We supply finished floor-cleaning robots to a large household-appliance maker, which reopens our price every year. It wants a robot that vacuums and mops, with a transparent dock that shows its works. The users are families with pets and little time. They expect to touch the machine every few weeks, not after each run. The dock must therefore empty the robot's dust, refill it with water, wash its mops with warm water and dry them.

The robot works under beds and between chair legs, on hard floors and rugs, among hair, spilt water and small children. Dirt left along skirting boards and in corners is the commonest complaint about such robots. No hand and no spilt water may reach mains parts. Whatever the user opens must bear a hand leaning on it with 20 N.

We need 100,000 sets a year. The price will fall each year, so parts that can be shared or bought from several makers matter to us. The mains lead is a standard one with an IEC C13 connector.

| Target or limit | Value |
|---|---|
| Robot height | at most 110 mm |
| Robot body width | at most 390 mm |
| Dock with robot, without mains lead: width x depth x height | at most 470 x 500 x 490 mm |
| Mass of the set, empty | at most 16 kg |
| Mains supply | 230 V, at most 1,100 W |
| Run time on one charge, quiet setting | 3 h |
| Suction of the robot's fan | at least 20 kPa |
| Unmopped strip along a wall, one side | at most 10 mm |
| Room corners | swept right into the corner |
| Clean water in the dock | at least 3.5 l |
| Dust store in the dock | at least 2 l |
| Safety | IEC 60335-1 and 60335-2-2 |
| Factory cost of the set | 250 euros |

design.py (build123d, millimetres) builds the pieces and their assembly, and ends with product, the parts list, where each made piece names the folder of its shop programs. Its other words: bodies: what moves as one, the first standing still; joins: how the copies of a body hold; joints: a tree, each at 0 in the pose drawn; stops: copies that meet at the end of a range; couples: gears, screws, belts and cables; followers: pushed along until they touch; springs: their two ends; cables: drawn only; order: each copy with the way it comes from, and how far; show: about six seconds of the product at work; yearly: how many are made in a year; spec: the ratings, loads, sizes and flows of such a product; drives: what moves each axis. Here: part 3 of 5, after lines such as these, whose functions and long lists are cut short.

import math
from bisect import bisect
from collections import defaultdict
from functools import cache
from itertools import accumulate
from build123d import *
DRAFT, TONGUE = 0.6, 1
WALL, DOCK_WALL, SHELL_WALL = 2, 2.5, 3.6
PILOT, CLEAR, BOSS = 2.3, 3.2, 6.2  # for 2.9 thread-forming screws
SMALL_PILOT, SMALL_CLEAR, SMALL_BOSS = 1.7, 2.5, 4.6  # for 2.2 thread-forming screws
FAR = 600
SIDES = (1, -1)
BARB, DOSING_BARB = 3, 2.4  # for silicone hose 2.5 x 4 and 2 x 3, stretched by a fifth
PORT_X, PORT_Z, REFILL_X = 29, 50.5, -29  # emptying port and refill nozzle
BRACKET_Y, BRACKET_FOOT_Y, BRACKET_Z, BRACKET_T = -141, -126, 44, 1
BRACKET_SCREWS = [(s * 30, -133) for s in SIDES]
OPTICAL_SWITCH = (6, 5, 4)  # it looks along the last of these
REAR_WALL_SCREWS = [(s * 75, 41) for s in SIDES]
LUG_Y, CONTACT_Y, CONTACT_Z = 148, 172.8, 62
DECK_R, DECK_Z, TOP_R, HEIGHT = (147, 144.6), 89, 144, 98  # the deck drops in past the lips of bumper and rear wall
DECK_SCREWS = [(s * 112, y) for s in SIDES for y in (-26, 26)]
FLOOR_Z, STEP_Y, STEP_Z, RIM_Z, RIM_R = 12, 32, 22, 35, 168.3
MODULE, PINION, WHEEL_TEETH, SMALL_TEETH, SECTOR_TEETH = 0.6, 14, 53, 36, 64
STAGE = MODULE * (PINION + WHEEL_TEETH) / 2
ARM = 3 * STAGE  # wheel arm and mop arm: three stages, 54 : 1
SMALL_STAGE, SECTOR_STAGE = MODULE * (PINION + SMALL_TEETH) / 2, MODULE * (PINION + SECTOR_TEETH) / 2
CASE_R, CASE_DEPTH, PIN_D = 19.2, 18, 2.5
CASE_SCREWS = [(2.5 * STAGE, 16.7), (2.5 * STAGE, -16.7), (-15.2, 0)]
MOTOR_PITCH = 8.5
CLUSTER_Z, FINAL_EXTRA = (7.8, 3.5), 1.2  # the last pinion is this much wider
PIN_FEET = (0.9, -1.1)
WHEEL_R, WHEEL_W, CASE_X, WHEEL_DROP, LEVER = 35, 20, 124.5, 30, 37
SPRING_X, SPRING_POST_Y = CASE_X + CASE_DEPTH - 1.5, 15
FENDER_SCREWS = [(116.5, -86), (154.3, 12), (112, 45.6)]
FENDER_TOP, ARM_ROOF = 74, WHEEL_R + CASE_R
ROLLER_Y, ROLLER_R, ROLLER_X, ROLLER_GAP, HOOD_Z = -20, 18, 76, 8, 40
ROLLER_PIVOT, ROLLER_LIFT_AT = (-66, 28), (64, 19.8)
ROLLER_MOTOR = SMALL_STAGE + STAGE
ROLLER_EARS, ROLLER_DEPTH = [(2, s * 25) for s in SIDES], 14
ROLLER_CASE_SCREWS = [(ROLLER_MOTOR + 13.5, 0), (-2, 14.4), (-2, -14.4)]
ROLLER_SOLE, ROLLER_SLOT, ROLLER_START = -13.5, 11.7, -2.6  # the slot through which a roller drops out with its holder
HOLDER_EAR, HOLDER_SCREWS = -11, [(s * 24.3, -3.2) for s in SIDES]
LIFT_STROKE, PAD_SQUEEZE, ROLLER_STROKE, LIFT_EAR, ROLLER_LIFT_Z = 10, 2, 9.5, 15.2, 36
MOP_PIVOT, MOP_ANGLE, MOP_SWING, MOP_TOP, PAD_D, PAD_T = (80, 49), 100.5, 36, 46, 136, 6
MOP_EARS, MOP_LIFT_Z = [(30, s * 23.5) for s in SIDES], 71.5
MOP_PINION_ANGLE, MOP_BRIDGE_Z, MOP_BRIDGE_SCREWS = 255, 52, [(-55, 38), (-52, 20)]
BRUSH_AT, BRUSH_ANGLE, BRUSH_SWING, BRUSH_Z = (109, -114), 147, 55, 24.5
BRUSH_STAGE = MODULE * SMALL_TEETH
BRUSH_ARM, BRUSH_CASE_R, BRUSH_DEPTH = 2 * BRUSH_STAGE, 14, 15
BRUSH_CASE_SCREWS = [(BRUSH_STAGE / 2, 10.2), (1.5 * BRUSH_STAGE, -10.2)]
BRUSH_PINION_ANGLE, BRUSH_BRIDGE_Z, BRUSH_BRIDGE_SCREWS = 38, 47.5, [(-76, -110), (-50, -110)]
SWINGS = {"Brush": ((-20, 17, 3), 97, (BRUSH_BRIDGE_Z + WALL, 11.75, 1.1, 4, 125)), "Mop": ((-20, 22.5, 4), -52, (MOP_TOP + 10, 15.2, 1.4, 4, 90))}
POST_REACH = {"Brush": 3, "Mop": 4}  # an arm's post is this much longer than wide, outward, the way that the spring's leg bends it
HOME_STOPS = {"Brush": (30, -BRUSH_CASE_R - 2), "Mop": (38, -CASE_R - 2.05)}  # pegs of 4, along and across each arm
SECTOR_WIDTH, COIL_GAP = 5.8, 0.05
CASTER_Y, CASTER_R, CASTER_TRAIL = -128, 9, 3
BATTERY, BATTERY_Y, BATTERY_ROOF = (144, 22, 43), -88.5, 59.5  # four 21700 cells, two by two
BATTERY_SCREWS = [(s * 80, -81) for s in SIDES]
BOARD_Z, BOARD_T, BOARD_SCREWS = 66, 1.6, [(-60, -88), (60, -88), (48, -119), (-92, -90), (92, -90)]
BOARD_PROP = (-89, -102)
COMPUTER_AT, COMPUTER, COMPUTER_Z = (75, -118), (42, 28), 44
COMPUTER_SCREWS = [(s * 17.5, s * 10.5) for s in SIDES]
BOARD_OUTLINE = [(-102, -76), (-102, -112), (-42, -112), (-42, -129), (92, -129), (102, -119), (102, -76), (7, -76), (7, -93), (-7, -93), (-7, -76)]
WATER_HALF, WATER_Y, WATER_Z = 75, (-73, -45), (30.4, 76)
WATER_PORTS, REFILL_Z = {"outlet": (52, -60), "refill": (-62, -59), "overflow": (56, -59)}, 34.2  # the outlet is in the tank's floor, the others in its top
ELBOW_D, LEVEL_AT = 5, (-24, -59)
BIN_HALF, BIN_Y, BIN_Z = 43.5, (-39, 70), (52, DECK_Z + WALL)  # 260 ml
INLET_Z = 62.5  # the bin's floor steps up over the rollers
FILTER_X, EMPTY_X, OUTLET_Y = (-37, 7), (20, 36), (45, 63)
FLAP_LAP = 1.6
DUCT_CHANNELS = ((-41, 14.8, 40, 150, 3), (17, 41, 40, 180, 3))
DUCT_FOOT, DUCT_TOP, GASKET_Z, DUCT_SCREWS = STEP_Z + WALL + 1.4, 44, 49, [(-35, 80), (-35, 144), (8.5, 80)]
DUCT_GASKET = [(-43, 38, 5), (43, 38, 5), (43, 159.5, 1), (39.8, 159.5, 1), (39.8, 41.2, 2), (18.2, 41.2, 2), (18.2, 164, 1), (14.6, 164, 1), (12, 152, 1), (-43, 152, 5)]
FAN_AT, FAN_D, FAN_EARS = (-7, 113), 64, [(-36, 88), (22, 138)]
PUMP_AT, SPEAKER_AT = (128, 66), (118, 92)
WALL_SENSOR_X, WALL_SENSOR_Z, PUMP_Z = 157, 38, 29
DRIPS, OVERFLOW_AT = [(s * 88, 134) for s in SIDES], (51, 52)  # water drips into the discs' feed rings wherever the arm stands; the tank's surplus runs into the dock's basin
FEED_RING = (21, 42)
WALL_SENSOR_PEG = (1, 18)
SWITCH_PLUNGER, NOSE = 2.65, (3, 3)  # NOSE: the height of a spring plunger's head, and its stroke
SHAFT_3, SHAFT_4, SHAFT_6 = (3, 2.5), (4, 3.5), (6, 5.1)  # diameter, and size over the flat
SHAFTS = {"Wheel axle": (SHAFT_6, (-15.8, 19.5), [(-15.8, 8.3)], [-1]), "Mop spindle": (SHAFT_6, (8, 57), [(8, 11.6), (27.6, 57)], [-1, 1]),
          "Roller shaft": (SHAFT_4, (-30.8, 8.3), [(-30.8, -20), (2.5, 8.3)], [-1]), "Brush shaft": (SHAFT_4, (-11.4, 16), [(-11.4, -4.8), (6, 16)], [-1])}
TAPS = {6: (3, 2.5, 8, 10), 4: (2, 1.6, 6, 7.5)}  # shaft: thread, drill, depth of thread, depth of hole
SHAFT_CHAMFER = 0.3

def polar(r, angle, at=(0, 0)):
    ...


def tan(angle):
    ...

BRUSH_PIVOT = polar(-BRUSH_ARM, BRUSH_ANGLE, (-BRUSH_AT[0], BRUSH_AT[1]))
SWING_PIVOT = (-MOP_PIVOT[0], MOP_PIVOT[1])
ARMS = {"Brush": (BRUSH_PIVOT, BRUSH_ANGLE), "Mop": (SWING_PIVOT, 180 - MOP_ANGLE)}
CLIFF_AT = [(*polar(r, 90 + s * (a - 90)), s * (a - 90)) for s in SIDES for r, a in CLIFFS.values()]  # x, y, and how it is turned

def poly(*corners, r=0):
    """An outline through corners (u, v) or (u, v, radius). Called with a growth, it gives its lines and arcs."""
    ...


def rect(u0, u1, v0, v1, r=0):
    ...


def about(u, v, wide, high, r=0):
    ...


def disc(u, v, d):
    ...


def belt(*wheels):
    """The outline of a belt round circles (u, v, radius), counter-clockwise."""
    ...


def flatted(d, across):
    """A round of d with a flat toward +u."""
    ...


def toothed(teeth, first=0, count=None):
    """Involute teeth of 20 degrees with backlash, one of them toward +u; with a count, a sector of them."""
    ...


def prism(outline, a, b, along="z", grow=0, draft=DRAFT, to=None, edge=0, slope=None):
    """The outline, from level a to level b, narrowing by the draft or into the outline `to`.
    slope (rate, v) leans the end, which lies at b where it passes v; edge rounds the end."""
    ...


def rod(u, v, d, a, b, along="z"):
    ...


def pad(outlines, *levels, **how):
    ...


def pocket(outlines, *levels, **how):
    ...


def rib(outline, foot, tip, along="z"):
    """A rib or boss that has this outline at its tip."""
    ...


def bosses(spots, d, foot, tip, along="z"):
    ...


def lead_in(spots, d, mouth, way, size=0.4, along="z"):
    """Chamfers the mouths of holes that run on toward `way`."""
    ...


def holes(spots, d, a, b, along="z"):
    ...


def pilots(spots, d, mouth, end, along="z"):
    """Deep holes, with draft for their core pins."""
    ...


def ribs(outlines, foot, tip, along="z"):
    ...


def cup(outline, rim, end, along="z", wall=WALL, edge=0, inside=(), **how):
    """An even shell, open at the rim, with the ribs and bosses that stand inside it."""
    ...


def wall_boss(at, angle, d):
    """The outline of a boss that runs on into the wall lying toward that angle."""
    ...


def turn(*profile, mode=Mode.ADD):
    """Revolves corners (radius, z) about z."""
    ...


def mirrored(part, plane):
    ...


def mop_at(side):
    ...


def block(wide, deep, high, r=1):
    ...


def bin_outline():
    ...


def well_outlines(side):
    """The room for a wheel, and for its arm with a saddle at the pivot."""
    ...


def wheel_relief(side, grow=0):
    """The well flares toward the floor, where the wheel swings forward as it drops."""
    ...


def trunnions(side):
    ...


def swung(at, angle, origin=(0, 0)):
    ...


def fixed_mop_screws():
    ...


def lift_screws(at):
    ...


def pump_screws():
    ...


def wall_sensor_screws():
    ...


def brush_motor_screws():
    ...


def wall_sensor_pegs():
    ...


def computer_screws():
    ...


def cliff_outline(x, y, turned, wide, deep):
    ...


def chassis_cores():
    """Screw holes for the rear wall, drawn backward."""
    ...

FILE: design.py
@cache
def make_chassis(cored=True):
    hubs, floor = [(s * BRUSH_AT[0], BRUSH_AT[1]) for s in SIDES], FLOOR_Z + WALL
    battery = about(0, BATTERY_Y, BATTERY[0] + 2, BATTERY[1] + 1.6, 2)
    hatch = about(0, BATTERY_Y + 1, 2 * BATTERY_SCREWS[0][0] + 10, BATTERY[1] + 8, 4)

    def hollows(grow):
        """What the underside gives room to: pads, brushes, caster and battery."""
        return [prism(rect(-200, 200, STEP_Y, 200), 0, STEP_Z + grow, grow=grow, draft=2), *(prism(disc(*h, 68), 0, STEP_Z + grow, grow=grow, draft=2) for h in hubs),
                prism(disc(0, CASTER_Y, 47), 0, 25 + grow, grow=grow, draft=1), prism(battery, FLOOR_Z - 1, BATTERY_ROOF - WALL + grow, grow=grow), prism(hatch, 0, floor + grow, grow=grow)]

    posts = [(BOSS, BATTERY_ROOF, BATTERY_SCREWS), (SMALL_BOSS, BOARD_Z, BOARD_SCREWS[2:]), (BOSS, BRACKET_Z, BRACKET_SCREWS), (BOSS, BRUSH_BRIDGE_Z, BRUSH_BRIDGE_SCREWS), (BOSS, MOP_BRIDGE_Z, MOP_BRIDGE_SCREWS),
             (SMALL_BOSS, ROLLER_LIFT_Z - WALL, lift_screws(ROLLER_LIFT_AT)), (BOSS, RIM_Z, [(s * x, y) for s in SIDES for x, y in FENDER_SCREWS]), (SMALL_BOSS, MOP_TOP - CASE_DEPTH, fixed_mop_screws()),
             (SMALL_BOSS, PUMP_Z, pump_screws()), (SMALL_BOSS, WALL_SENSOR_Z, wall_sensor_screws()), (SMALL_BOSS, COMPUTER_Z, computer_screws())]
    with BuildPart() as room:
        turn((0, floor), (149.4, floor), (RIM_R - 2.3, 24), (RIM_R - 2, RIM_Z), (RIM_R - 2, 100), (0, 100))
        add(hollows(WALL), mode=Mode.SUBTRACT)
        for side in SIDES:
            pocket(list(well_outlines(side)), FLOOR_Z, RIM_Z, grow=3)
            add(wheel_relief(side, WALL), mode=Mode.SUBTRACT)
        pocket([rect(-96.4, 96.4, -51.5, 12.3, 3)], FLOOR_Z, 19)
        pocket(about(0, BATTERY_Y - 15, 22, 6), FLOOR_Z, 26.5)
        pocket([cliff_outline(x * 1.01, y * 1.01, a, 16, 15.2) for x, y, a in CLIFF_AT[::3]], FLOOR_Z, STEP_Z + WALL)
        add([rib(disc(*s, 3.6), FLOOR_Z, WALL_SENSOR_Z) for s in wall_sensor_pegs()], mode=Mode.SUBTRACT)
        add([rib(about(x - math.copysign(3, x), y, 6, BOSS - 0.6), FLOOR_Z, BATTERY_ROOF - 0.5) for x, y in BATTERY_SCREWS], mode=Mode.SUBTRACT)  # ties the tall posts to the battery box
        add([rib(disc(*s, d), FLOOR_Z, top) for d, top, spots in posts for s in spots] + [rib(disc(*BRUSH_PIVOT, 9.4), FLOOR_Z, BRUSH_Z - 0.2)], mode=Mode.SUBTRACT)
    with BuildPart() as chassis:
        turn((0, FLOOR_Z), (150, FLOOR_Z), (RIM_R - 0.3, 23), (RIM_R, RIM_Z), (RIM_R - 3, RIM_Z), (150, 90), (0, 90))
        add(room.part, mode=Mode.SUBTRACT)
        bosses(BOARD_SCREWS[:2], SMALL_BOSS, BATTERY_ROOF - 1, BOARD_Z)
        bosses([(0, CASTER_Y)], 11.4, 26, 35.7)
        pad([disc(*s, 2) for s in wall_sensor_pegs()], WALL_SENSOR_Z - 0.5, WALL_SENSOR_Z + 2, draft=4)
        pad([disc(*swung(HOME_STOPS[kind], angle, pivot), 4) for kind, (pivot, angle) in ARMS.items()], STEP_Z + 1, 34)
        bosses(DRIPS + [OVERFLOW_AT], BARB, STEP_Z + 1, STEP_Z + 9)
        bosses([SWING_PIVOT], 13, STEP_Z + 1, MOP_TOP - CASE_DEPTH - WALL - 0.2)
        ribs([about(s * (ROLLER_X - 1.9), ROLLER_PIVOT[0], 3, 10) for s in SIDES], floor - 1, WATER_Z[0])
        ribs([rect(x - 3, x + 3, LUG_Y - 9, LUG_Y - 0.3) for x, z in REAR_WALL_SCREWS], STEP_Z + 1, 45)
        add(hollows(0), mode=Mode.SUBTRACT)
        for side in SIDES:
            pocket(list(well_outlines(side)), RIM_Z, FLOOR_Z - 1, grow=0.2)
            add([*trunnions(side), wheel_relief(side), rod(*ROLLER_PIVOT, 4.4, side * 70, side * 77, "x"), prism(about(ROLLER_PIVOT[0], ROLLER_PIVOT[1] + 2, 4.4, 4), side * 70, side * 77, "x", draft=0)], mode=Mode.SUBTRACT)
        pocket(rect(-94.6, 94.6, -49.5, 10.3, 2), 20, FLOOR_Z - 1)
        pocket(poly(polar(161, 217), polar(190, 216), polar(190, 252), polar(162, 250), polar(163, 233)), RIM_Z + 1, FLOOR_Z)  # the brush arm swings out here
        pocket(belt((*hubs[1], 6.5), (-118, -142, 9)), 26, STEP_Z - 1, draft=0)
        swing = [polar(ARM, 180 - MOP_ANGLE + f * MOP_SWING, SWING_PIVOT) for f in (0, 0.5, 1)]
        pocket(belt(*[(*s, 4) for s in swing]), STEP_Z + WALL, STEP_Z, draft=0)
        pocket([belt((*swing[2], 15), (*polar(30, 136, swing[2]), 15)), rect(14, 44, 150, 180), about(REFILL_X, 168, 14, 16)], RIM_Z + 1, STEP_Z + 3.5, draft=2)
        add([rib(cliff_outline(*at, 12, 8), FLOOR_Z, STEP_Z + WALL) for at in CLIFF_AT], mode=Mode.SUBTRACT)
        pocket(about(0, BATTERY_Y, 16, 8, 2), BATTERY_ROOF, BATTERY_ROOF - WALL, draft=0)
        bores = [(spots, PILOT, top, top - 11) if d == BOSS else (spots, SMALL_PILOT, top, max(top - 6, STEP_Z + 0.95)) for d, top, spots in posts + [(SMALL_BOSS, BOARD_Z, BOARD_SCREWS[:2])]]
        bores += [(BATTERY_SCREWS, PILOT, floor, floor + 9), ([(0, CASTER_Y)], 7.4, 24, 36), ([BRUSH_PIVOT], 5.4, BRUSH_Z, 19.2), ([SWING_PIVOT, MOP_PIVOT, mop_at(1)], 8.4, STEP_Z, 27),
                  (hubs[:1], 6.2, STEP_Z, 25), (brush_motor_screws(), 2.2, STEP_Z, 25), (DUCT_SCREWS, CLEAR, STEP_Z, 25), (DRIPS + [OVERFLOW_AT], 1.4, STEP_Z, STEP_Z + 9),
                  ([SPEAKER_AT] + [polar(7, a, SPEAKER_AT) for a in range(0, 360, 60)], 5.5, STEP_Z, 25)]
        add([rod(*s, *sizes) for spots, *sizes in bores for s in spots], mode=Mode.SUBTRACT)
        if cored:
            add(chassis_cores(), mode=Mode.SUBTRACT)
    return chassis.part


@cache
def make_battery_cover():
    with BuildPart() as cover:
        pad(about(0, BATTERY_Y + 1, 2 * BATTERY_SCREWS[0][0] + 9, BATTERY[1] + 7, 3.5), FLOOR_Z, FLOOR_Z + WALL, draft=0)
        holes(BATTERY_SCREWS, CLEAR, FLOOR_Z, FLOOR_Z + WALL)
    return cover.part


def dropped_lever_y(z):
    """The back of the spring's lever at this height, with the wheel right down."""
    return -ARM + (z - WHEEL_R) * tan(WHEEL_DROP) + 4 / math.cos(math.radians(WHEEL_DROP))


@cache
def make_left_fender():
    """Closes the arm's two saddles, and carries its stops, its spring and the deck."""
    wheel, arm = well_outlines(1)
    with BuildPart() as fender:
        pad(wheel, RIM_Z, FENDER_TOP, grow=2.4)
        pad(arm, RIM_Z, ARM_ROOF + 2.6, grow=2.7)
        pad([belt((*s, 3.6), (*polar(6, a, s), 3.6)) for s, a in zip(FENDER_SCREWS, (35, 180, -90))], RIM_Z, RIM_Z + WALL, draft=0)
        bosses([(x, y) for x, y in DECK_SCREWS if x > 0], BOSS, FENDER_TOP - 1, DECK_Z)
        ribs(about(TOP_R + 4.5, 0, 1.4, 8), RIM_Z, HEIGHT - 2.9)  # the bumper's end slides on this
        bosses([(SPRING_X, SPRING_POST_Y + 4.1)], 8, ARM_ROOF + 1, WHEEL_R + LEVER + 2)
        pilots([(SPRING_X, SPRING_POST_Y + 4.1)], 4.6, WHEEL_R + LEVER + 2, ARM_ROOF + 2.6)  # the spring's hook goes into this
        pocket(wheel, RIM_Z, FENDER_TOP - WALL, grow=0.2)
        pocket(arm, RIM_Z, ARM_ROOF + 0.3, grow=0.2)
        pad(about(CASE_X + CASE_DEPTH - 1.2, -8, 2, 8), ARM_ROOF + 1, ARM_ROOF, draft=0)
        add(trunnions(1), mode=Mode.SUBTRACT)
        pocket(rect(SPRING_X - 2.2, SPRING_X + 2.2, -ARM - 6, dropped_lever_y(ARM_ROOF + 2.6)), ARM_ROOF, ARM_ROOF + 3, draft=0)
        holes(FENDER_SCREWS, CLEAR, RIM_Z, RIM_Z + WALL)
        pilots([(x, y) for x, y in DECK_SCREWS if x > 0], PILOT, DECK_Z, FENDER_TOP)
    return fender.part


@cache
def make_right_fender():
    return mirrored(make_left_fender(), Plane.YZ)


# ---------------------------------------------------------------- robot: gears and gear cases
def keyway(shaft, play):
    return flatted(shaft[0] + play, shaft[1] + play)


@cache
def make_pinion():
    with BuildPart() as gear:
        pad(toothed(PINION), 0, 4.5, draft=0)
        pocket(keyway(SHAFT_3, -0.04), 0, 4.5, draft=0)
        lead_in([(0, 0)], SHAFT_3[0], 0, 1, 0.25)
    return gear.part


def cluster_gear(foot):
    with BuildPart() as gear:
        pad(toothed(WHEEL_TEETH), 5, 8.5, draft=0)
        turn((4.9, 5), (13.5, 5), (13.4, 6.5), (5, 6.5), mode=Mode.SUBTRACT)
        pad(toothed(PINION), foot, 5, draft=0)
        holes([(0, 0)], PIN_D + 0.2, foot, 8.5)
        lead_in([(0, 0)], PIN_D + 0.2, foot, 1, 0.3)
    return gear.part


@cache
def make_cluster_gear():
    return cluster_gear(0)


@cache
def make_final_cluster():
    """Glass-filled, with 5.8 of face in mesh: 33 MPa at the roots at the rated torque, 42 at the current limit."""
    return cluster_gear(-FINAL_EXTRA)


@cache
def make_output_gear():
    """Its rim reaches round the bearing's boss. Pressed into the bearing, its bore still clears the shaft by 0.2."""
    with BuildPart() as gear:
        pad(toothed(WHEEL_TEETH), 2.4, 8.2, draft=0)
        turn((6.2, 8.2), (13.5, 8.2), (13.4, 6), (6.3, 6), mode=Mode.SUBTRACT)
        turn((0, 2.4), (13.5, 2.4), (13.4, 4), (0, 4), mode=Mode.SUBTRACT)
        turn((0, -1.9), (4.6, -1.9), (5.06, -1.5), (5.06, 3), (6.2, 3), (6.2, 4), (0, 4))
        pocket(keyway(SHAFT_6, 0.54), 8.2, -1.9)
    return gear.part


def small_gear(bore):
    with BuildPart() as gear:
        pad(toothed(SMALL_TEETH), 0.5, 5.5, draft=0)
        turn((4, 5.5), (8.3, 5.5), (8.2, 2.7), (4.1, 2.7), mode=Mode.SUBTRACT)
        add(rod(0, 0, 5.6, 0, 6))
        pocket(bore, 0, 6, draft=0)
    return gear.part


@cache
def make_small_gear():
    return small_gear(keyway(SHAFT_4, -0.06))


@cache
def make_idler_gear():
    return small_gear(disc(0, 0, PIN_D + 0.2))


def case_outline():
    return belt((0, 0, CASE_R), (ARM, 0, CASE_R))


def gear_case(sleeve):
    """Three spur stages from the motor at the origin to the output at ARM. The motor stands on z = 0, outside."""
    pins = [(STAGE, 0), (2 * STAGE, 0)]
    with BuildPart() as case:
        cup(case_outline(), CASE_DEPTH, 0, wall=1.9, inside=[rib(wall_boss(s, a, 4.4), 1, CASE_DEPTH + 1) for s, a in zip(CASE_SCREWS, (90, -90, 180))])
        for pin, z in zip(pins, (CLUSTER_Z[0], CLUSTER_Z[1] - FINAL_EXTRA)):
            bosses([pin], 5.6, 1, z - 0.1)
        pad(disc(0, 0, 32.1), 0.5, -sleeve)
        pocket(disc(0, 0, 28.4), -sleeve, 0)
        pad(disc(ARM, 0, 23), 0.5, -3)
        add(rod(ARM, 0, 23, 1, 3))
        holes([(ARM, 0)], 18.8, 3, -2)
        lead_in([(ARM, 0)], 18.8, 3, -1, 0.5)
        holes([(ARM, 0)], 15, -3, 0)
        holes([(0, 0)], 10.2, 0, 2)
        holes([(0, s * MOTOR_PITCH) for s in SIDES], 2.7, 0, 2)
        bosses(pins[1:], 5.6, 0.5, PIN_FEET[1] - 0.9)
        for pin, foot in zip(pins, PIN_FEET):
            holes([pin], PIN_D - 0.04, foot, 9)
        pilots(CASE_SCREWS, SMALL_PILOT, CASE_DEPTH, CASE_DEPTH - 12)
    return case.part


@cache
def make_left_wheel_case():
    with BuildPart() as case:
        add(gear_case(8))
        pad(poly((-4, CASE_R - 1), (4, CASE_R - 1), (4, LEVER + 4, 3), (-4, LEVER + 4, 3)), CASE_DEPTH, CASE_DEPTH - 3, draft=0)
        holes([(1.2, LEVER)], 2.4, CASE_DEPTH - 3, CASE_DEPTH)
    return case.part


@cache
def make_right_wheel_case():
    return mirrored(make_left_wheel_case(), Plane.XZ)


def spring_post(kind, hand=1):
    """The outline of the post by which the spring pushes an arm out."""
    angle, r, d = SWINGS[kind][0]
    return belt(*((*polar(at, hand * angle), d / 2) for at in (r, r + POST_REACH[kind])))


def mop_case():
    posts = [(ARM, s * LIFT_EAR) for s in SIDES]
    with BuildPart() as case:
        add(gear_case(10))
        bosses(posts, SMALL_BOSS, 0.5, MOP_TOP - MOP_LIFT_Z)
        pilots(posts, SMALL_PILOT, MOP_TOP - MOP_LIFT_Z, MOP_TOP - MOP_LIFT_Z + 12)
    return case.part


@cache
def make_fixed_mop_case():
    with BuildPart() as case:
        add(mop_case())
        pad([poly((x - 3.6, math.copysign(CASE_R - 1, y)), (x + 3.6, math.copysign(CASE_R - 1, y)), (x + 3.6, y * 1.15, 3), (x - 3.6, y * 1.15, 3)) for x, y in MOP_EARS], CASE_DEPTH, CASE_DEPTH - WALL, draft=0)
        holes(MOP_EARS, SMALL_CLEAR, CASE_DEPTH - WALL, CASE_DEPTH)
    return case.part


@cache
def make_swinging_mop_case():
    with BuildPart() as case:
        add(mop_case())
        ribs(spring_post("Mop", -1), 0.5, MOP_TOP - spring_top("Mop") - 1.5)
    return case.part


@cache
def make_case_cover():
    z = CASE_DEPTH
    pins = [(STAGE, 0), (2 * STAGE, 0)]
    with BuildPart() as cover:
        pad(case_outline(), z, z + WALL, draft=0)
        pad([disc(*s, 5.4) for s in CASE_SCREWS[:2]], z, z + WALL, draft=0)
        pad(case_outline(), z + 1, z - 1, grow=-2, draft=10)  # a spigot locates it in the case
        pocket(case_outline(), z - 1, z, grow=-3.4, draft=0)
        holes(CASE_SCREWS, 7, z - 1, z)
        for pin, low in zip(pins, CLUSTER_Z):
            bosses([pin], 5.6, z + 1, low + 8.7)
        bosses([(ARM, 0)], 9.6, z + 1, 12.6)
        pad(disc(0, 0, 8.05), z + 1, z + WALL + 4)
        pocket(disc(0, 0, 4.2), z, z + 4)
        holes(pins, PIN_D + 0.1, 11, z + 1.1)
        holes([(ARM, 0)], SHAFT_6[0] + 0.2, 12, z + WALL)
        lead_in([(ARM, 0)], SHAFT_6[0] + 0.2, 12.6, 1)
        for pin, low in zip(pins, CLUSTER_Z):
            lead_in([pin], PIN_D + 0.1, low + 8.7, 1, 0.3)
        holes(CASE_SCREWS, SMALL_CLEAR, z, z + WALL)
    return cover.part


def shaft(name):
    (d, across), (z0, z1), flats, tapped = SHAFTS[name]
    thread, drill, deep, deeper = TAPS[d]
    with BuildPart() as bar:
        with BuildSketch(Plane.XY.offset(z0)):
            Circle(d / 2)
        extrude(amount=z1 - z0)
        chamfer(bar.edges().filter_by(GeomType.CIRCLE), SHAFT_CHAMFER)
        for a, b in flats:
            pocket(rect(across - d / 2, d, -d, d), a, b, draft=0)
        for way in tapped:
            end = z1 if way > 0 else z0
            turn((0, end), (thread / 2, end), (thread / 2, end - way * deep), (drill / 2, end - way * deep), (drill / 2, end - way * deeper), (0, end - way * (deeper + drill / 2 / tan(59))), mode=Mode.SUBTRACT)
    return bar.part


@cache
def make_wheel_axle():
    return shaft("Wheel axle")


@cache
def make_mop_spindle():
    return shaft("Mop spindle")


@cache
def make_roller_shaft():
    return shaft("Roller shaft")


@cache
def make_brush_shaft():
    return shaft("Brush shaft")


@cache
def make_wheel_hub():
    face, back = -1.5 - WHEEL_W, -1.5
    with BuildPart() as hub:
        cup(disc(0, 0, 62), back, face)
        pad(disc(0, 0, 12.7), face + 1, -2)
        with PolarLocations(0, 6):
            ribs(rect(5.5, 29.5, -0.6, 0.6), face + 1, -6)
        pocket(keyway(SHAFT_6, 0.36), -2, -16)
        pocket(disc(0, 0, 7.4), face, -18)
        holes([(0, 0)], CLEAR, face, -15)
    return hub.part


@cache
def make_tyre():
    middle = -1.5 - WHEEL_W / 2
    with BuildPart() as tyre:
        for way in SIDES:
            pad(disc(0, 0, 2 * WHEEL_R), middle, middle + way * WHEEL_W / 2)
            with PolarLocations(0, 20, 4.5 + 4.5 * way):
                pocket(rect(WHEEL_R - 1.5, WHEEL_R + 1, -1.7, 1.7), middle + way * WHEEL_W / 2, middle + way * 1.5, draft=1)
        pocket(disc(0, 0, 60.6), -1.5, -1.5 - WHEEL_W)
    return tyre.part


def fork_cores():
    return [rod(CASTER_TRAIL, CASTER_R, PIN_D - 0.04, -9, FAR, "x")]


@cache
def make_caster_fork(cored=True):
    room = about(0, CASTER_TRAIL, 14.8, 2 * CASTER_R + 1.6, 1.5)
    with BuildPart() as fork:
        turn((0, 5), (18.5, 5), (22, 15.6), (22, 17), (20.2, 17), (20.2, 16), (17.2, 6.8), (0, 6.8))
        pad(room, 6, 21.5, grow=2.2)
        bosses([(0, 0)], 11, 21, 24.8)
        pad(disc(0, 0, 7.1), 24, 36)
        pocket(room, 5, 19.5)
        pilots([(0, 0)], PILOT, 36, 22)
        if cored:
            add(fork_cores(), mode=Mode.SUBTRACT)
    return fork.part


@cache
def make_caster_wheel():
    with BuildPart() as wheel:
        with BuildSketch(Plane.XZ):
            with BuildLine():
                ThreePointArc((CASTER_R - 1.6, -7), (CASTER_R, 0), (CASTER_R - 1.6, 7))
                Polyline((CASTER_R - 1.6, 7), (6, 7), (5.8, 1), (3.2, 1), (3, 7), (1.35, 7), (1.35, -7), (3, -7), (3.2, -1), (5.8, -1), (6, -7), (CASTER_R - 1.6, -7))
            make_face()
        revolve(axis=Axis.Z)
    return wheel.part


# ---------------------------------------------------------------- robot: rollers
def roller_case_outline():
    return belt((0, 0, 14), (SMALL_STAGE, 0, CASE_R), (ROLLER_MOTOR, 0, 15.7), (SMALL_STAGE, 0, CASE_R))


def roller_skirt():
    return rect(ROLLER_SOLE, 0, -ROLLER_SLOT - 2.2, ROLLER_SLOT + 2.2, 0.6)


def roller_slot(low):
    return poly((low, -ROLLER_SLOT), (7.5, -ROLLER_SLOT, 5), (7.5, ROLLER_SLOT, 5), (low, ROLLER_SLOT))


def roller_case(lifted):
    """End plate of the roller housing, with its gears outside, 9.7 : 1. Its x points up and its y forward."""
    pivot = (ROLLER_PIVOT[1] - ROLLER_R, ROLLER_Y - ROLLER_PIVOT[0])
    lift = (ROLLER_LIFT_Z + 2 - ROLLER_R, ROLLER_Y - ROLLER_LIFT_AT[1])
    with BuildPart() as case:
        plate = [roller_case_outline(), rect(ROLLER_SOLE - 0.2, 22, -22, 22, 3), belt((*pivot, 4.5), (8, 20, 7))] + [belt((*e, 3.6), (e[0], e[1] * 0.7, 6)) for e in ROLLER_EARS]
        pad(plate, 0, DOCK_WALL, draft=0)
        if lifted:
            pad(rect(lift[0], lift[0] + 8, lift[1] - 5, -15, 1), 0, DOCK_WALL, draft=0)
            pad(rect(lift[0], lift[0] + 3, lift[1] - 4, lift[1] + 4), 0, ROLLER_LIFT_AT[0] - ROLLER_X - 4)
        pad([roller_case_outline(), roller_skirt()], 1, ROLLER_DEPTH, grow=-0.1)
        pad([disc(*s, 4.6) for s in ROLLER_CASE_SCREWS], 1, ROLLER_DEPTH)
        pocket(roller_case_outline(), ROLLER_DEPTH, DOCK_WALL, grow=-1.9)
        bosses(ROLLER_CASE_SCREWS, 4.3, 1, ROLLER_DEPTH)
        bosses([(SMALL_STAGE, 0)], 5.6, 1, 3.8)
        pad(disc(*pivot, 4.05), 1, -4.5)
        pocket(roller_slot(-20), ROLLER_DEPTH, 0, grow=0.15)
        holes([(ROLLER_MOTOR, 0)], 6.7, 0, 3)
        holes([(ROLLER_MOTOR, s * MOTOR_PITCH) for s in SIDES], 2.7, 0, 3)
        holes([(SMALL_STAGE, 0)], PIN_D - 0.04, 1, 4)
        holes(ROLLER_EARS, SMALL_CLEAR, 0, 3)
        pilots(ROLLER_CASE_SCREWS, SMALL_PILOT, ROLLER_DEPTH, ROLLER_DEPTH - 8)
    return case.part


@cache
def make_left_roller_case():
    return roller_case(True)


@cache
def make_right_roller_case():
    return mirrored(roller_case(False), Plane.XZ)

@cache
def make_roller_holder(cored=True):
    """Carries a roller's two bearings, and comes out downward with roller and gear once its two screws are out."""
    with BuildPart() as holder:
        pad(roller_slot(ROLLER_SOLE), 0, DOCK_WALL, grow=-0.15, draft=0)
        pad(rect(ROLLER_SOLE + 0.15, -ROLLER_SLOT, -ROLLER_SLOT + 0.15, ROLLER_SLOT - 0.15), DOCK_WALL, ROLLER_DEPTH - 0.2)
        pad(poly((HOLDER_EAR, -19.4), (10, -19.4, 4), (10, 19.4, 4), (HOLDER_EAR, 19.4)), 0, -WALL, draft=0)
        pad([rect(HOLDER_EAR, HOLDER_EAR + WALL, s * 17, s * 27.5) for s in SIDES], 0, -6.4, draft=0)
        bosses([(0, 0)], 12.6, -1, -20)
        holes([(0, 0)], 8.8, DOCK_WALL, -1.5)
        turn((0, -20), (4.8, -20), (4.4, -19), (4.4, -16), (0, -16), mode=Mode.SUBTRACT)
        pilots([(0, 0)], 7.4, -20, 0)
        if cored:
            add(holder_cores(), mode=Mode.SUBTRACT)
    return holder.part


def holder_cores():
    return [rod(*s, SMALL_CLEAR, HOLDER_EAR + WALL, -FAR, "x") for s in HOLDER_SCREWS]


@cache
def make_roller_cover():
    with BuildPart() as cover:
        pad([roller_case_outline(), roller_skirt()] + [disc(*s, 5.4) for s in ROLLER_CASE_SCREWS], ROLLER_DEPTH, ROLLER_DEPTH + WALL, draft=0)
        bosses([(SMALL_STAGE, 0)], 5.6, ROLLER_DEPTH + 1, 12.7)
        holes([(SMALL_STAGE, 0)], PIN_D + 0.1, 12, ROLLER_DEPTH + 1.1)
        holes(ROLLER_CASE_SCREWS, SMALL_CLEAR, ROLLER_DEPTH, ROLLER_DEPTH + WALL)
    return cover.part


def hood_cores():
    return [[rod(ROLLER_Y + y, ROLLER_R + z, SMALL_PILOT, s * (ROLLER_X - 5.6), s * FAR, "x") for z, y in ROLLER_EARS] for s in SIDES]


@cache
def make_roller_hood(cored=True):
    y, low, top = ROLLER_Y, 5, HOOD_Z
    section = lambda g: poly((y - 22 - g, low + g / 10), (y + 22 + g, low + g / 10), (y + 21.5 + g, top + g, 6 + g), (y - 21.5 - g, top + g, 6 + g))
    with BuildPart() as hood:
        pad(section(0), -ROLLER_X, ROLLER_X, "x", draft=0)
        pad([rect(s * (ROLLER_X - 7.8), s * ROLLER_X, y + w * 21, y + w * 27.5) for s in SIDES for w in SIDES], low, ROLLER_R + 5.5)
        pad([rect(-ROLLER_X + 1, ROLLER_X - 1, y + w * 21, y + w * 27.5) for w in SIDES], low, low + WALL, draft=0)
        add(prism(rect(-ROLLER_X, ROLLER_X, y - 40, y + 40), low, top + 1), mode=Mode.INTERSECT)
        pocket(section(-WALL), -ROLLER_X - 1, ROLLER_X + 1, "x", draft=0)
        pocket(about(0, y, 44, 18, 4), top - WALL, top, draft=0)
        seat = ROLLER_R + HOLDER_EAR + WALL
        pocket([rect(s * (ROLLER_X - 6.6), s * (ROLLER_X + 2), y - 30, y + 30) for s in SIDES], low - 1, seat)
        holes([(s * (ROLLER_X + x), y + v) for s in SIDES for v, x in HOLDER_SCREWS], 3, seat, seat + 5.5)  # for brass inserts
        if cored:
            add([core for slide in hood_cores() for core in slide], mode=Mode.SUBTRACT)
    return hood.part


@cache
def make_roller_lip():
    return block(2 * ROLLER_X - 14, 5, 4, 0.6)


@cache
def make_roller_core():
    end = ROLLER_GAP / 2 - ROLLER_X
    with BuildPart() as core:
        pad(disc(0, 0, 20), ROLLER_START, end)
        pocket(disc(0, 0, 15.6), ROLLER_START, -22)
        pocket(disc(0, 0, 16), end, -24)
        pad(disc(0, 0, 8), -23, -33)
        add(rod(0, 0, 5.6, -23, -20.15))
        pocket(keyway(SHAFT_4, 0.32), -20, SHAFTS["Roller shaft"][1][0])
        holes([(0, 0)], 2.2, -34, -30)
    return core.part


@cache
def make_roller_sleeve():
    end = ROLLER_GAP / 2 - ROLLER_X
    with BuildPart() as sleeve:
        pad(disc(0, 0, 23), ROLLER_START, end)
        with PolarLocations(0, 6):
            pad(belt((10.3, 0, 1.6), (*polar(ROLLER_R - 1.7, 14), 1.5)), ROLLER_START, end)
        pocket(disc(0, 0, 19.5), ROLLER_START, end)
    return sleeve.part


@cache
def make_throat_seal():
    """Soft foam between the roller hood and the bin's inlet, squeezed by a quarter: it gives further as the rollers lift."""
    free = (INLET_Z - HOOD_Z) / 0.75
    with BuildPart() as foam:
        pad(about(0, ROLLER_Y, 58, 32, 9), 0, free)
        pocket(about(0, ROLLER_Y, 44, 18, 4), 0, free)
    return foam.part


# ---------------------------------------------------------------- robot: side brushes
@cache
def make_side_brush():
    """Two arms in a V, each running out into a tuft; z is the height over the floor."""
    path = ((6, 40, 13, 5.5, 3), (13, 42, 13, 5, 3), (19, 44, 10.6, 4.6, 3), (30, 48, 5.5, 4, 2.6), (41, 53, 1.6, 3.8, 2.4), (55, 63, 0.3, 4.4, 1.8), (73, 71, 0.6, 5, 1.4))  # radius, angle, height, width, thickness
    with BuildPart() as brush:
        turn((0, 11), (4.5, 11), (7, 13), (11.5, 13), (11, 16.6), (4.5, 17.8), (4.4, 19.7), (0, 19.7))
        for s in SIDES:
            sections = []
            for r, a, z, wide, thick in path:
                at, across = Vector(*polar(r, s * a), z), Vector(*polar(wide / 2, s * (a + 20) + 90))
                sections.append(Wire.make_polygon([at - across, at + across, at + across * 0.6 + Vector(0, 0, thick), at - across * 0.6 + Vector(0, 0, thick)]))
            add(Solid.make_loft(sections, True))
        pocket(keyway(SHAFT_4, 0.2), 19.7, 12.9, draft=0)
        holes([(0, 0)], 2.2, 11, 13)
    return brush.part


def brush_case_outline():
    return belt((0, 0, BRUSH_CASE_R), (BRUSH_ARM, 0, BRUSH_CASE_R))


@cache
def make_brush_arm():
    with BuildPart() as arm:
        cup(brush_case_outline(), BRUSH_DEPTH, 0, wall=1.9, edge=2.4, inside=[rib(wall_boss(s, a, 4.4), 1, BRUSH_DEPTH + 1) for s, a in zip(BRUSH_CASE_SCREWS, (90, -90))])
        bosses([(BRUSH_STAGE, 0)], 5.6, 1, 5.8)
        bosses([(BRUSH_ARM, 0)], 7.6, 1, 5.8)
        bosses([(BRUSH_ARM, 0)], 8, 1, -4.5)
        pad(disc(0, 0, 5.05), 1, -5)
        holes([(BRUSH_STAGE, 0)], PIN_D - 0.04, 2, 6)
        pilots([(BRUSH_ARM, 0)], SHAFT_4[0] + 0.3, 6, -5)
        pilots(BRUSH_CASE_SCREWS, SMALL_PILOT, BRUSH_DEPTH, BRUSH_DEPTH - 8)
    return arm.part


@cache
def make_brush_arm_lid():
    z, top = BRUSH_DEPTH, spring_top("Brush") + 1.5 - BRUSH_Z
    with BuildPart() as lid:
        pad(brush_case_outline(), z, z + WALL, draft=0)
        bosses([(0, 0)], 20.3, z + 1, top)
        ribs(spring_post("Brush"), z + 1, top)
        pocket(disc(0, 0, 16.7), top, z + WALL)
        bosses([(BRUSH_STAGE, 0)], 5.6, z + 1, 12.2)
        bosses([(BRUSH_ARM, 0)], 7.6, z + 1, 12.2)
        holes([(0, 0)], 6.2, z, z + WALL)
        holes([(s * 5.5, 0) for s in SIDES], 2.2, z, z + WALL)
        holes([(BRUSH_STAGE, 0)], PIN_D + 0.1, 12, z + 1.1)
        holes([(BRUSH_ARM, 0)], SHAFT_4[0] + 0.2, 12, z + WALL)
        holes(BRUSH_CASE_SCREWS, SMALL_CLEAR, z, z + WALL)
    return lid.part


def sector(kind, bore, first, count, high=SECTOR_WIDTH):
    """Turns freely on its arm's pivot. Its dog draws the arm in by the post, and lets the spring push it out"""
    angle, r, d = SWINGS[kind][0]
    with BuildPart() as gear:
        pad([toothed(SECTOR_TEETH, first, count), disc(0, 0, bore + 4)], 0, high, draft=0)
        pad(poly(*(swung(c, angle) for c in ((bore / 2, d / 2 + 0.15), (r + d / 2, d / 2 + 0.15), (r + d / 2, d / 2 + 3), (bore / 2 - 1, d / 2 + 4.5)))), high - 3, high, draft=0)
        holes([(0, 0)], bore, 0, high)
        lead_in([(0, 0)], bore, 0, 1, 0.3)
        hub, rim = bore / 2 + 2, MODULE * SECTOR_TEETH / 2 - 2.4
        if rim > hub + 2:
            along = [360 * (first + (count - 1) * k / 4) / SECTOR_TEETH for k in range(5)]
            pocket(poly(*(polar(rim, a) for a in [along[0] + 7, *along[1:-1], along[-1] - 7]), *(polar(hub, a) for a in [along[-1] - 7, *along[-2:0:-1], along[0] + 7]), r=0.5), 0, high - WALL)
    return gear.part


@cache
def make_brush_sector():
    return sector("Brush", 20.9, -31, 15)


@cache
def make_mop_sector():
    return sector("Mop", 32.4, 22, 12)


def spring_layout(kind):
    """An arm's torsion spring, wound clockwise going up: the angle at which its coils begin, the degrees that they run through, and its legs' length."""
    (angle, r, d), fixed, (_, mean, wire_d, coils, _) = SWINGS[kind]
    lead = math.degrees(math.acos((mean + wire_d / 2 + d / 2 + 0.1) / r))
    start, end = fixed - lead, ARMS[kind][1] + angle + lead
    return start, 360 * coils + (start - end) % 360, r * math.sin(math.radians(lead)) + d / 2 + 1


def spring_top(kind):
    foot, _, wire_d, _, _ = SWINGS[kind][2]
    return foot + wire_d + (wire_d + COIL_GAP) * spring_layout(kind)[1] / 360


def spring_legs(kind):
    """Where each leg leaves the coils, and its tip; the lower one first."""
    (start, wound, leg), (foot, mean, wire_d, _, _) = spring_layout(kind), SWINGS[kind][2]
    ends = ((start, wire_d / 2, 90), (start - wound, spring_top(kind) - foot - wire_d / 2, -90))
    return [(Vector(*polar(mean, a), z), Vector(*polar(leg, a + way, polar(mean, a)), z)) for a, z, way in ends]


def arm_spring(kind):
    foot, mean, wire_d, _, _ = SWINGS[kind][2]
    with BuildPart() as spring:
        add(ring(2 * mean - wire_d - 0.04, 2 * mean + wire_d + 0.04, spring_top(kind) - foot))
        add([Solid.make_cylinder(wire_d / 2 - 0.01, (tip - root).length, Plane(root, z_dir=tip - root)) for root, tip in spring_legs(kind)])
    return spring.part


@cache
def make_brush_arm_spring():
    return arm_spring("Brush")


@cache
def make_mop_arm_spring():
    return arm_spring("Mop")


def swing_motor_screws(pivot, angle):
    return [polar(4.5, angle + s * 90, polar(SECTOR_STAGE, angle, pivot)) for s in SIDES]


def bridge(kind, bore, angle, screws, z, props=()):
    """Upper bearing of a swinging arm, the seat of its gearmotor and the post for its spring."""
    pivot, ((_, r, d), fixed, (foot, *_)) = ARMS[kind][0], SWINGS[kind]
    motor = polar(SECTOR_STAGE, angle, pivot)
    with BuildPart() as plate:
        pad([disc(*pivot, bore + 6), disc(*motor, 17)] + [belt((*s, 4.2), (*at, 7)) for s in screws for at in (pivot, motor)], z, z + WALL, draft=0)
        for at in props:  # they bear the board where plugs are pushed in
            pad(belt((*screws[0], 4.2), (*at, 3.5)), z, z + WALL, draft=0)
            bosses([at], 3, z + 1, BOARD_Z - 0.05)
        bosses([polar(r, fixed, pivot)], d, z + 1, foot + 4)
        holes([pivot], bore, z, z + WALL)
        holes([motor], 4.2, z, z + WALL)
        holes(swing_motor_screws(pivot, angle), 1.8, z, z + WALL)
        holes(screws, CLEAR, z, z + WALL)
    return plate.part


@cache
def make_brush_bridge():
    return bridge("Brush", 20.9, BRUSH_PINION_ANGLE, BRUSH_BRIDGE_SCREWS, BRUSH_BRIDGE_Z, [BOARD_PROP])


@cache
def make_mop_bridge():
    return bridge("Mop", 32.4, MOP_PINION_ANGLE, MOP_BRIDGE_SCREWS, MOP_BRIDGE_Z)


# ---------------------------------------------------------------- robot: mops, bin, duct and tank
@cache
def make_mop_disc():
    """Water falls inside its feed ring, through six windows onto the cloth."""
    with BuildPart() as plate:
        turn((0, PAD_T), (62, PAD_T), (62, PAD_T + 3), (60.5, PAD_T + 3), (60.4, PAD_T + 1.8), (6.1, PAD_T + 1.8), (6, 11.6), (0, 11.6))
        turn((FEED_RING[1], PAD_T + 1), (FEED_RING[1] + 1.4, PAD_T + 1), (FEED_RING[1] + 1.3, PAD_T + 3), (FEED_RING[1] + 0.1, PAD_T + 3))
        with PolarLocations(0, 6):
            pad(rect(5.5, 61, -0.6, 0.6), PAD_T + 1, PAD_T + 3, draft=0)
            pocket(poly(polar(FEED_RING[0], 8), polar(FEED_RING[1], 4), (*polar(FEED_RING[1] + 3.6, 30), 38), polar(FEED_RING[1], 56), polar(FEED_RING[0], 52), r=2), PAD_T, PAD_T + 2, draft=0)
        pocket(keyway(SHAFT_6, 0.2), 11.6, 7.8, draft=0)
        holes([(0, 0)], CLEAR, PAD_T, 8)
    return plate.part


@cache
def make_mop_pad():
    with BuildPart() as cloth:
        with BuildSketch():
            Circle(PAD_D / 2)
            Circle(7, mode=Mode.SUBTRACT)
        extrude(amount=PAD_T)
    return cloth.part


def outlet_outlines(flap_room=0):
    """To the fan, and to the emptying port."""
    return [rect(*FILTER_X, *OUTLET_Y, 3), about(sum(EMPTY_X) / 2, sum(OUTLET_Y) / 2, EMPTY_X[1] - EMPTY_X[0] + 2 * flap_room, OUTLET_Y[1] - OUTLET_Y[0] + 2 * flap_room, 3)]


@cache
def make_bin():
    z0, z1 = BIN_Z
    inlet, seat = about(0, ROLLER_Y, 46, 20, 5), rect(FILTER_X[0] - 2, FILTER_X[1] + 2, OUTLET_Y[0] - 2, OUTLET_Y[1] + 2, 1)
    with BuildPart() as box:
        pad(bin_outline(), z1, z1 + 1.6, grow=3, draft=0)
        pad(bin_outline(), z1, z0)
        pocket(rect(-60, 60, -60, 0), z0 - 1, INLET_Z)
        add(prism(bin_outline(), z1 + 1.6, z0 + 1.8, grow=-1.8).cut(prism(rect(-60, 60, -60, 0), z0 - 1, INLET_Z + 1.8, grow=1.8)), mode=Mode.SUBTRACT)
        pad(inlet, INLET_Z + 1, INLET_Z + 14, grow=1.8)
        pad(seat, z0 + 1, z0 + 4.5, grow=1.5, draft=0)
        pocket(seat, z0 + 4.5, z0 + 1.8, draft=0)
        pocket(inlet, INLET_Z, INLET_Z + 14)
        pocket(outlet_outlines(), z0, z0 + 1.8, draft=0)
    return box.part


@cache
def make_bin_lid():
    z = BIN_Z[1] + 1.6
    with BuildPart() as lid:
        pad(bin_outline(), z, z + 1.6, grow=3, draft=0)
        pad([about(s * 30, sum(BIN_Y) / 2, 1.6, 80) for s in SIDES], z + 1, HEIGHT - 2.45, draft=0)  # the clear top bears on these, and holds the bin on its seals
        pad(bin_outline(), z + 1, z - 4, grow=-1.7)
        pocket(bin_outline(), z - 4, z, grow=-3.2)
    return lid.part


@cache
def make_filter():
    with BuildPart() as media:
        pad(rect(FILTER_X[0] - 2.1, FILTER_X[1] + 2.1, OUTLET_Y[0] - 2.1, OUTLET_Y[1] + 2.1, 1), BIN_Z[0] + 1.8, 84, draft=0)
        pocket([about(x, sum(OUTLET_Y) / 2, 1.6, 30) for x in range(FILTER_X[0] + 2, FILTER_X[1], 4)], 84, 62, draft=0)
    return media.part


@cache
def make_bin_gasket():
    with BuildPart() as foam:
        pad(rect(FILTER_X[0] - 4, EMPTY_X[1] + 6.4, OUTLET_Y[0] - 6.4, OUTLET_Y[1] + 6.4, 5), 0, 4.5, draft=0)
        pocket(outlet_outlines(FLAP_LAP + 0.8), 0, 4.5, draft=0)
    return foam.part


@cache
def make_emptying_flap():
    """Under the bin, with which it comes out. The robot's own suction holds it shut, and the dock's bends it open."""
    return block(EMPTY_X[1] - EMPTY_X[0] + 2 * FLAP_LAP, OUTLET_Y[1] - OUTLET_Y[0] + 2 * FLAP_LAP, 2, 2.5)


def duct_outline():
    return poly((-43, 38, 5), (43, 38, 5), (43, 159.8, 2), (15, 164.8, 2), (12, 152), (-43, 152, 5))


@cache
def make_duct_gasket():
    with BuildPart() as foam:
        pad(poly(*DUCT_GASKET), 0, 2, draft=0)
        pocket(rect(*DUCT_CHANNELS[0]), 0, 2, grow=-1.2, draft=0)
    return foam.part


@cache
def make_fan_duct():
    """Two channels on the floor: from the filter to the fan, and from the bin to the emptying port."""
    z = STEP_Z + WALL
    side = lambda g: poly((30, 10), (180, 10), (180, DUCT_TOP + g), (73 + g, DUCT_TOP + g), (71 + g, GASKET_Z + g), (30, GASKET_Z + g))
    channels = [prism(r, z, 60) & prism(side(-WALL), -50, 50, "x", draft=0) for r in (rect(*c) for c in DUCT_CHANNELS)]
    with BuildPart() as duct:
        pad(duct_outline(), DUCT_FOOT, 60)
        add(prism(side(0), -50, 50, "x", draft=0), mode=Mode.INTERSECT)
        add(channels, mode=Mode.SUBTRACT)
        bosses(DUCT_SCREWS, BOSS, DUCT_TOP - 1, z)
        bosses(FAN_EARS, SMALL_BOSS, DUCT_TOP - 1, DUCT_TOP + 6)
        pocket(outlet_outlines(FLAP_LAP + 0.8), GASKET_Z, GASKET_Z - WALL, draft=0)
        holes([FAN_AT], 28, DUCT_TOP, DUCT_TOP - WALL)
        pilots(DUCT_SCREWS, PILOT, z, z + 17)
        holes(FAN_EARS, SMALL_PILOT, DUCT_TOP + 6, DUCT_TOP + 0.5)
    return duct.part


@cache
def make_fan_seal():
    with BuildPart() as ring:
        with BuildSketch():
            Circle(18)
            Circle(14, mode=Mode.SUBTRACT)
        extrude(amount=3.5)
    return ring.part


def water_outline():
    return rect(-WATER_HALF, WATER_HALF, *WATER_Y, 4)


@cache
def make_water_tank():
    with BuildPart() as vessel:
        pad([belt((x, y, 4), (x * 0.92, WATER_Y[0] + 3, 4)) for x, y in BATTERY_SCREWS], BATTERY_ROOF, BATTERY_ROOF + WALL, draft=0)
        pad(water_outline(), BATTERY_ROOF, BATTERY_ROOF + WALL, draft=0)
        pad(water_outline(), BATTERY_ROOF, WATER_Z[0])
        pad(water_outline(), BATTERY_ROOF + WALL, BATTERY_ROOF + WALL + TONGUE, grow=-0.8, draft=0)
        pocket(water_outline(), BATTERY_ROOF + WALL + TONGUE, WATER_Z[0] + 1.5, grow=-1.5)
        bosses([WATER_PORTS["outlet"]], ELBOW_D + 3, WATER_Z[0] + 1, WATER_Z[0] - 2)
        holes([WATER_PORTS["outlet"]], ELBOW_D - 0.15, WATER_Z[0] + 2, WATER_Z[0] - 2)
        holes(BATTERY_SCREWS, CLEAR, BATTERY_ROOF, BATTERY_ROOF + WALL)
    return vessel.part


@cache
def make_water_tank_top():
    """It breathes and overflows through a hose that ends under the robot."""
    ports = [WATER_PORTS["refill"], WATER_PORTS["overflow"]]
    with BuildPart() as top:
        cup(water_outline(), BATTERY_ROOF + WALL, WATER_Z[1], wall=1.5)
        pocket(water_outline(), BATTERY_ROOF + WALL, BATTERY_ROOF + WALL + TONGUE + 0.1, grow=-0.75, draft=0)
        bosses(ports, ELBOW_D + 3, WATER_Z[1] - 1, WATER_Z[1] - 3.5)
        holes(ports, ELBOW_D - 0.15, WATER_Z[1] - 4, WATER_Z[1])
        pad(about(*LEVEL_AT, 22.4, 14.4, 1), WATER_Z[1] - 1, WATER_Z[1] + 1.5, draft=0)  # grips the level sensor
        pocket(about(*LEVEL_AT, 19.9, 11.9, 1), WATER_Z[1], WATER_Z[1] + 2, draft=0)
    return top.part


@cache
def make_hose_elbow():
    """Its collar lies on z = 0, its stem below, and its barb points to +x."""
    with BuildPart() as elbow:
        turn((0, -3.5), (ELBOW_D / 2 - 0.4, -3.5), (ELBOW_D / 2, -3), (ELBOW_D / 2, 0), (3.4, 0), (3.4, 5), (0, 5))
        add(rod(0, 2.6, BARB, 0, 10, "x"))
        add([rod(0, 0, 1.8, -4, 3.5), rod(0, 2.6, 1.8, 0, 11, "x")], mode=Mode.SUBTRACT)
    return elbow.part


@cache
def make_refill_valve():
    """Its funnel catches the nozzle 3.9 off its axis."""
    with BuildPart() as valve:
        add([rod(0, 0, 12, 166, 172.4, "y"), rod(0, 0, 8, 157, 166, "y"), rod(0, 159.5, BARB, 0, 11)])
        holes([(0, 0)], 5.4, 162, 173, "y")
        pocket(disc(0, 0, 11), 172.4, 168.2, "y", draft=35)
    return valve.part


@cache
def make_homing_sensor():
    """Two receivers with a baffle between them: the robot steers backward along the dock's two beams."""
    with BuildPart() as sensor:
        pad(about(0, 0, 16, 10, 1), -6, 0, draft=0)
        pad(about(0, 0, 10, 5, 1), 0, 3, draft=0)
    return sensor.part


@cache
def make_computer():
    """Application processor for the cameras, the lidar, mapping and both radios, under its finned heat sink."""
    with BuildPart() as module:
        pad(about(0, 0, *COMPUTER, 2), 0, BOARD_T, draft=0)
        pad(about(0, 0, 26, 24, 1), BOARD_T, 14, draft=0)
        pocket([about(x, 0, 2.4, 30) for x in range(-10, 11, 4)], 6, 14, draft=0)
        pad([about(-17.5, 3, 5, 16), about(17.5, -5, 5, 11)], BOARD_T, 6, draft=0)  # sockets
        holes(COMPUTER_SCREWS, SMALL_CLEAR, 0, BOARD_T)
    return module.part


@cache
def make_main_board():
    with BuildPart() as board:
        with BuildSketch():
            Polygon(*BOARD_OUTLINE, align=None)
            with Locations(BOARD_SCREWS):
                Circle(1.35, mode=Mode.SUBTRACT)
        extrude(amount=BOARD_T)
    return board.part


# ---------------------------------------------------------------- bought parts
def can_motor(d, long, spigot, thread, pitch, shaft_d):
    """Its face lies on z = 0 and its body below."""
    with BuildPart() as motor:
        turn((0, -long), (d / 2 - 1, -long), (d / 2, -long + 1), (d / 2, 0), (spigot / 2, 0), (spigot / 2, 1.4), (0, 1.4))
        holes([(0, 0)], shaft_d + 0.1, 2, -long + 3)
        holes([(0, s * pitch) for s in SIDES], thread, 0, -4.5)
    return motor.part


def rotor(size, long, flat, out, tapped=False):
    """Its flat starts where the pinion is pressed home."""
    with BuildPart() as bar:
        turn((0, -long + 3.1), (size[0] / 2, -long + 3.1), (size[0] / 2, out - SHAFT_CHAMFER), (size[0] / 2 - SHAFT_CHAMFER, out), (0, out))
        pocket(rect(size[1] - size[0] / 2, 4, -4, 4), flat, out, draft=0)
        if tapped:
            holes([(0, 0)], 2, out, out - 6)
    return bar.part


@cache
def make_drive_motor():
    with BuildPart() as motor:
        add(can_motor(27.7, 33, 10, 2.5, MOTOR_PITCH, 3))
        add([rod(0, 0, 24, -33, -34.6), rod(0, 0, 14, -34.6, -38)])  # encoder board and disc
    return motor.part


@cache
def make_drive_rotor():
    return rotor(SHAFT_3, 33, 12.5, 17)


@cache
def make_roller_motor():
    return can_motor(24.4, 31, 6.5, 2.5, MOTOR_PITCH, 3)


@cache
def make_roller_rotor():
    return rotor(SHAFT_3, 31, 8.7, 13.2)


@cache
def make_brush_motor():
    return can_motor(16, 36, 6, 2, 5.5, 4)


@cache
def make_brush_motor_shaft():
    return rotor(SHAFT_4, 14, 4.3, 11, True)


@cache
def make_swing_motor():
    with BuildPart() as motor:
        pad(about(0, 0, 10, 12, 0.5), 0, -9, draft=0)
        add(rod(0, 0, 12, -9, -26) & prism(about(0, 0, 10, 14), -9, -26, draft=0))
        add(rod(0, 0, 4, 0, 0.7))
        holes([(0, 0)], 3.1, 1, -8)
        holes([(0, s * 4.5) for s in SIDES], 1.6, 0, -3)
    return motor.part


@cache
def make_swing_motor_shaft():
    return rotor(SHAFT_3, 11, 3.4, 8)


@cache
def make_lift_motor():
    """Linear actuator: its flange lies on z = 0 and its body above."""
    with BuildPart() as motor:
        add(rod(0, 0, 20, 0, 16))
        pad(belt((-LIFT_EAR, 0, 3), (LIFT_EAR, 0, 3)), 0, WALL, draft=0)
        holes([(0, 0)], 4.1, 0, 16)
        holes([(s * LIFT_EAR, 0) for s in SIDES], SMALL_CLEAR, 0, WALL)
    return motor.part


@cache
def make_lift_plunger():
    with BuildPart() as plunger:
        turn((0, 0), (1.6, 0), (2, 0.4), (2, 14), (0, 14))
    return plunger.part


@cache
def make_spring_plunger():
    """Holds the spindle's washer. Its sprung nose sets the mop's pressure, and lets the pad ride up by its stroke."""
    with BuildPart() as body:
        turn((0, -8), (1.15, -8), (1.5, -7.64), (1.5, 0), (0, 0))
        pad(poly(*(polar(3.17, a) for a in range(0, 360, 60))), 0, NOSE[0], draft=0)
        holes([(0, 0)], 2.06, NOSE[0], NOSE[0] - 2 * NOSE[1])
    return body.part


@cache
def make_spring_plunger_nose():
    """Its ball end turns on the actuator's rod at one point, on the axis."""
    with BuildPart() as nose:
        add([rod(0, 0, 2, NOSE[0] - NOSE[1], sum(NOSE) - 1), Solid.make_sphere(1, Plane.XY.offset(sum(NOSE) - 1), 0, 90)])
    return nose.part


@cache
def make_fan_housing():
    with BuildPart() as fan:
        turn((14, 0), (FAN_D / 2, 0), (FAN_D / 2, 20), (19, 22), (19, 37), (0, 37), (0, 34), (2.05, 34), (2.05, 17), (FAN_D / 2 - 2, 17), (FAN_D / 2 - 2, 2), (14, 2))
        pocket(about(0, FAN_D / 2, 30, 12), 4, 15, draft=0)
        for x, y in FAN_EARS:
            at = (x - FAN_AT[0], y - FAN_AT[1])
            pad(belt((*at, 3.2), (at[0] * 0.88, at[1] * 0.88, 3.2)), 3.5, 5.5, draft=0)
            holes([at], SMALL_CLEAR, 3, 6)
    return fan.part


@cache
def make_impeller():
    with BuildPart() as wheel:
        turn((0, 6), (3, 6), (6, 14), (23, 14), (23, 15.5), (2, 15.5), (2, 33.9), (0, 33.9))
        with PolarLocations(0, 9):
            pad(belt((9, 0, 0.4), (*polar(22.5, 35), 0.4)), 4, 14.5, draft=0)
    return wheel.part


@cache
def make_battery():
    with BuildPart() as pack:
        pad(about(0, BATTERY[2] / 2, BATTERY[1], BATTERY[2], 10.5), -BATTERY[0] / 2, BATTERY[0] / 2, "x", draft=0)
    return pack.part


@cache
def make_mop_pump():
    with BuildPart() as pump:
        pad(about(0, 0, 38, 8, 3), 0, WALL, draft=0)
        turn((0, 0), (11.5, 0), (11.5, 14), (8, 14), (8, 42), (0, 42))
        add([rod(0, 8, BARB, 0, -18, "y"), *(rod(s * 4, 8, BARB, 0, 18, "y") for s in SIDES)])
        holes([(s * 16, 0) for s in SIDES], SMALL_CLEAR, 0, WALL)
    return pump.part


@cache
def make_speaker():
    with BuildPart() as speaker:
        turn((0, -2), (10.5, 0), (12, 0), (12, -2), (8, -4), (8, -7), (0, -7))
    return speaker.part


@cache
def make_cliff_sensor():
    with BuildPart() as sensor:
        pad(about(0, 0, 12.2, 8.2, 1), -WALL, 0, draft=0)
        pad(about(0, 0, 14, 10, 1), 0, 6, draft=0)
    return sensor.part


@cache
def make_wall_sensor():
    with BuildPart() as sensor:
        pad(belt((0, 0, 3), (0, 8, 3)), 0, WALL, draft=0)
        pad(rect(-4, 6, 4, 22, 1), 0, 18, draft=0)
        add(rod(13, 10, 8, 6, 8, "x"))
        holes([WALL_SENSOR_PEG], 2.1, 0, 2.5)
        holes([(0, 0)], SMALL_CLEAR, 0, WALL)
    return sensor.part


@cache
def make_microswitch():
    with BuildPart() as switch:
        pad(about(0, 2, 5.8, 12.8, 0.4), 0, 6.5, draft=0)
        add(rod(0, 0, 2, 0, -SWITCH_PLUNGER))
    return switch.part


@cache
def make_optical_switch():
    return block(*OPTICAL_SWITCH, 0.5)


@cache
def make_button():
    with BuildPart() as button:
        turn((0, -5), (6, -5), (6, 2), (7, 2), (7, 3.5), (5.8, 3.5), (5.8, 8.8), (0, 8.8))
    return button.part


def pan_screw(d, long, head, high, tip):
    with BuildPart() as screw:
        turn((0, -long), (tip[0], -long), (d / 2, -long + tip[1]), (d / 2, 0), (head / 2, 0), (head / 2, 0.5 * high), (0.31 * head, high), (0, high))
        pocket([about(0, 0, 0.5 * head, 0.13 * head), about(0, 0, 0.13 * head, 0.5 * head)], high, 0.4 * high, draft=0)
    return screw.part


@cache
def make_screw():
    return pan_screw(2.9, 9.5, 5.5, 2.4, (0.3, 2.3))


@cache
def make_small_screw():
    return pan_screw(2.2, 6.5, 4.2, 1.8, (0.2, 1.8))


@cache
def make_hub_screw():
    return pan_screw(3, 8, 5.6, 2.4, (1.15, 0.36))


@cache
def make_motor_screw():
    return pan_screw(2.5, 5, 5, 2.1, (0.95, 0.3))


@cache
def make_brush_screw():
    return pan_screw(2, 6, 4, 1.6, (0.75, 0.25))


@cache
def make_face_screw():
    return pan_screw(2, 5, 4, 1.6, (0.75, 0.25))


@cache
def make_swing_screw():
    return pan_screw(1.6, 4, 3.2, 1.3, (0.6, 0.2))


def ring(bore, outside, high):
    with BuildPart() as part:
        with BuildSketch():
            Circle(outside / 2)
            if bore:
                Circle(bore / 2, mode=Mode.SUBTRACT)
        extrude(amount=high)
    return part.part


def dowel(long):
    with BuildPart() as pin:
        turn((0, 0), (1, 0), (PIN_D / 2, 0.25), (PIN_D / 2, long - 0.25), (1, long), (0, long))
    return pin.part


@cache
def make_long_pin():
    return dowel(18)


def make_final_pin():
    return dowel(20)


@cache
def make_short_pin():
    return dowel(14)


@cache
def make_wide_washer():
    return ring(3.2, 9, 0.8)


@cache
def make_spring_shim():
    return ring(6.1, 12, 0.5)


@cache
def make_stop_washer():
    return ring(2.7, 8, 0.8)


def make_insert():
    with BuildPart() as insert:
        turn((1, -4), (1.5, -4), (1.5, 0), (1, 0))
    return insert.part


@cache
def make_output_inner_ring():
    return ring(10, 12.9, 5)
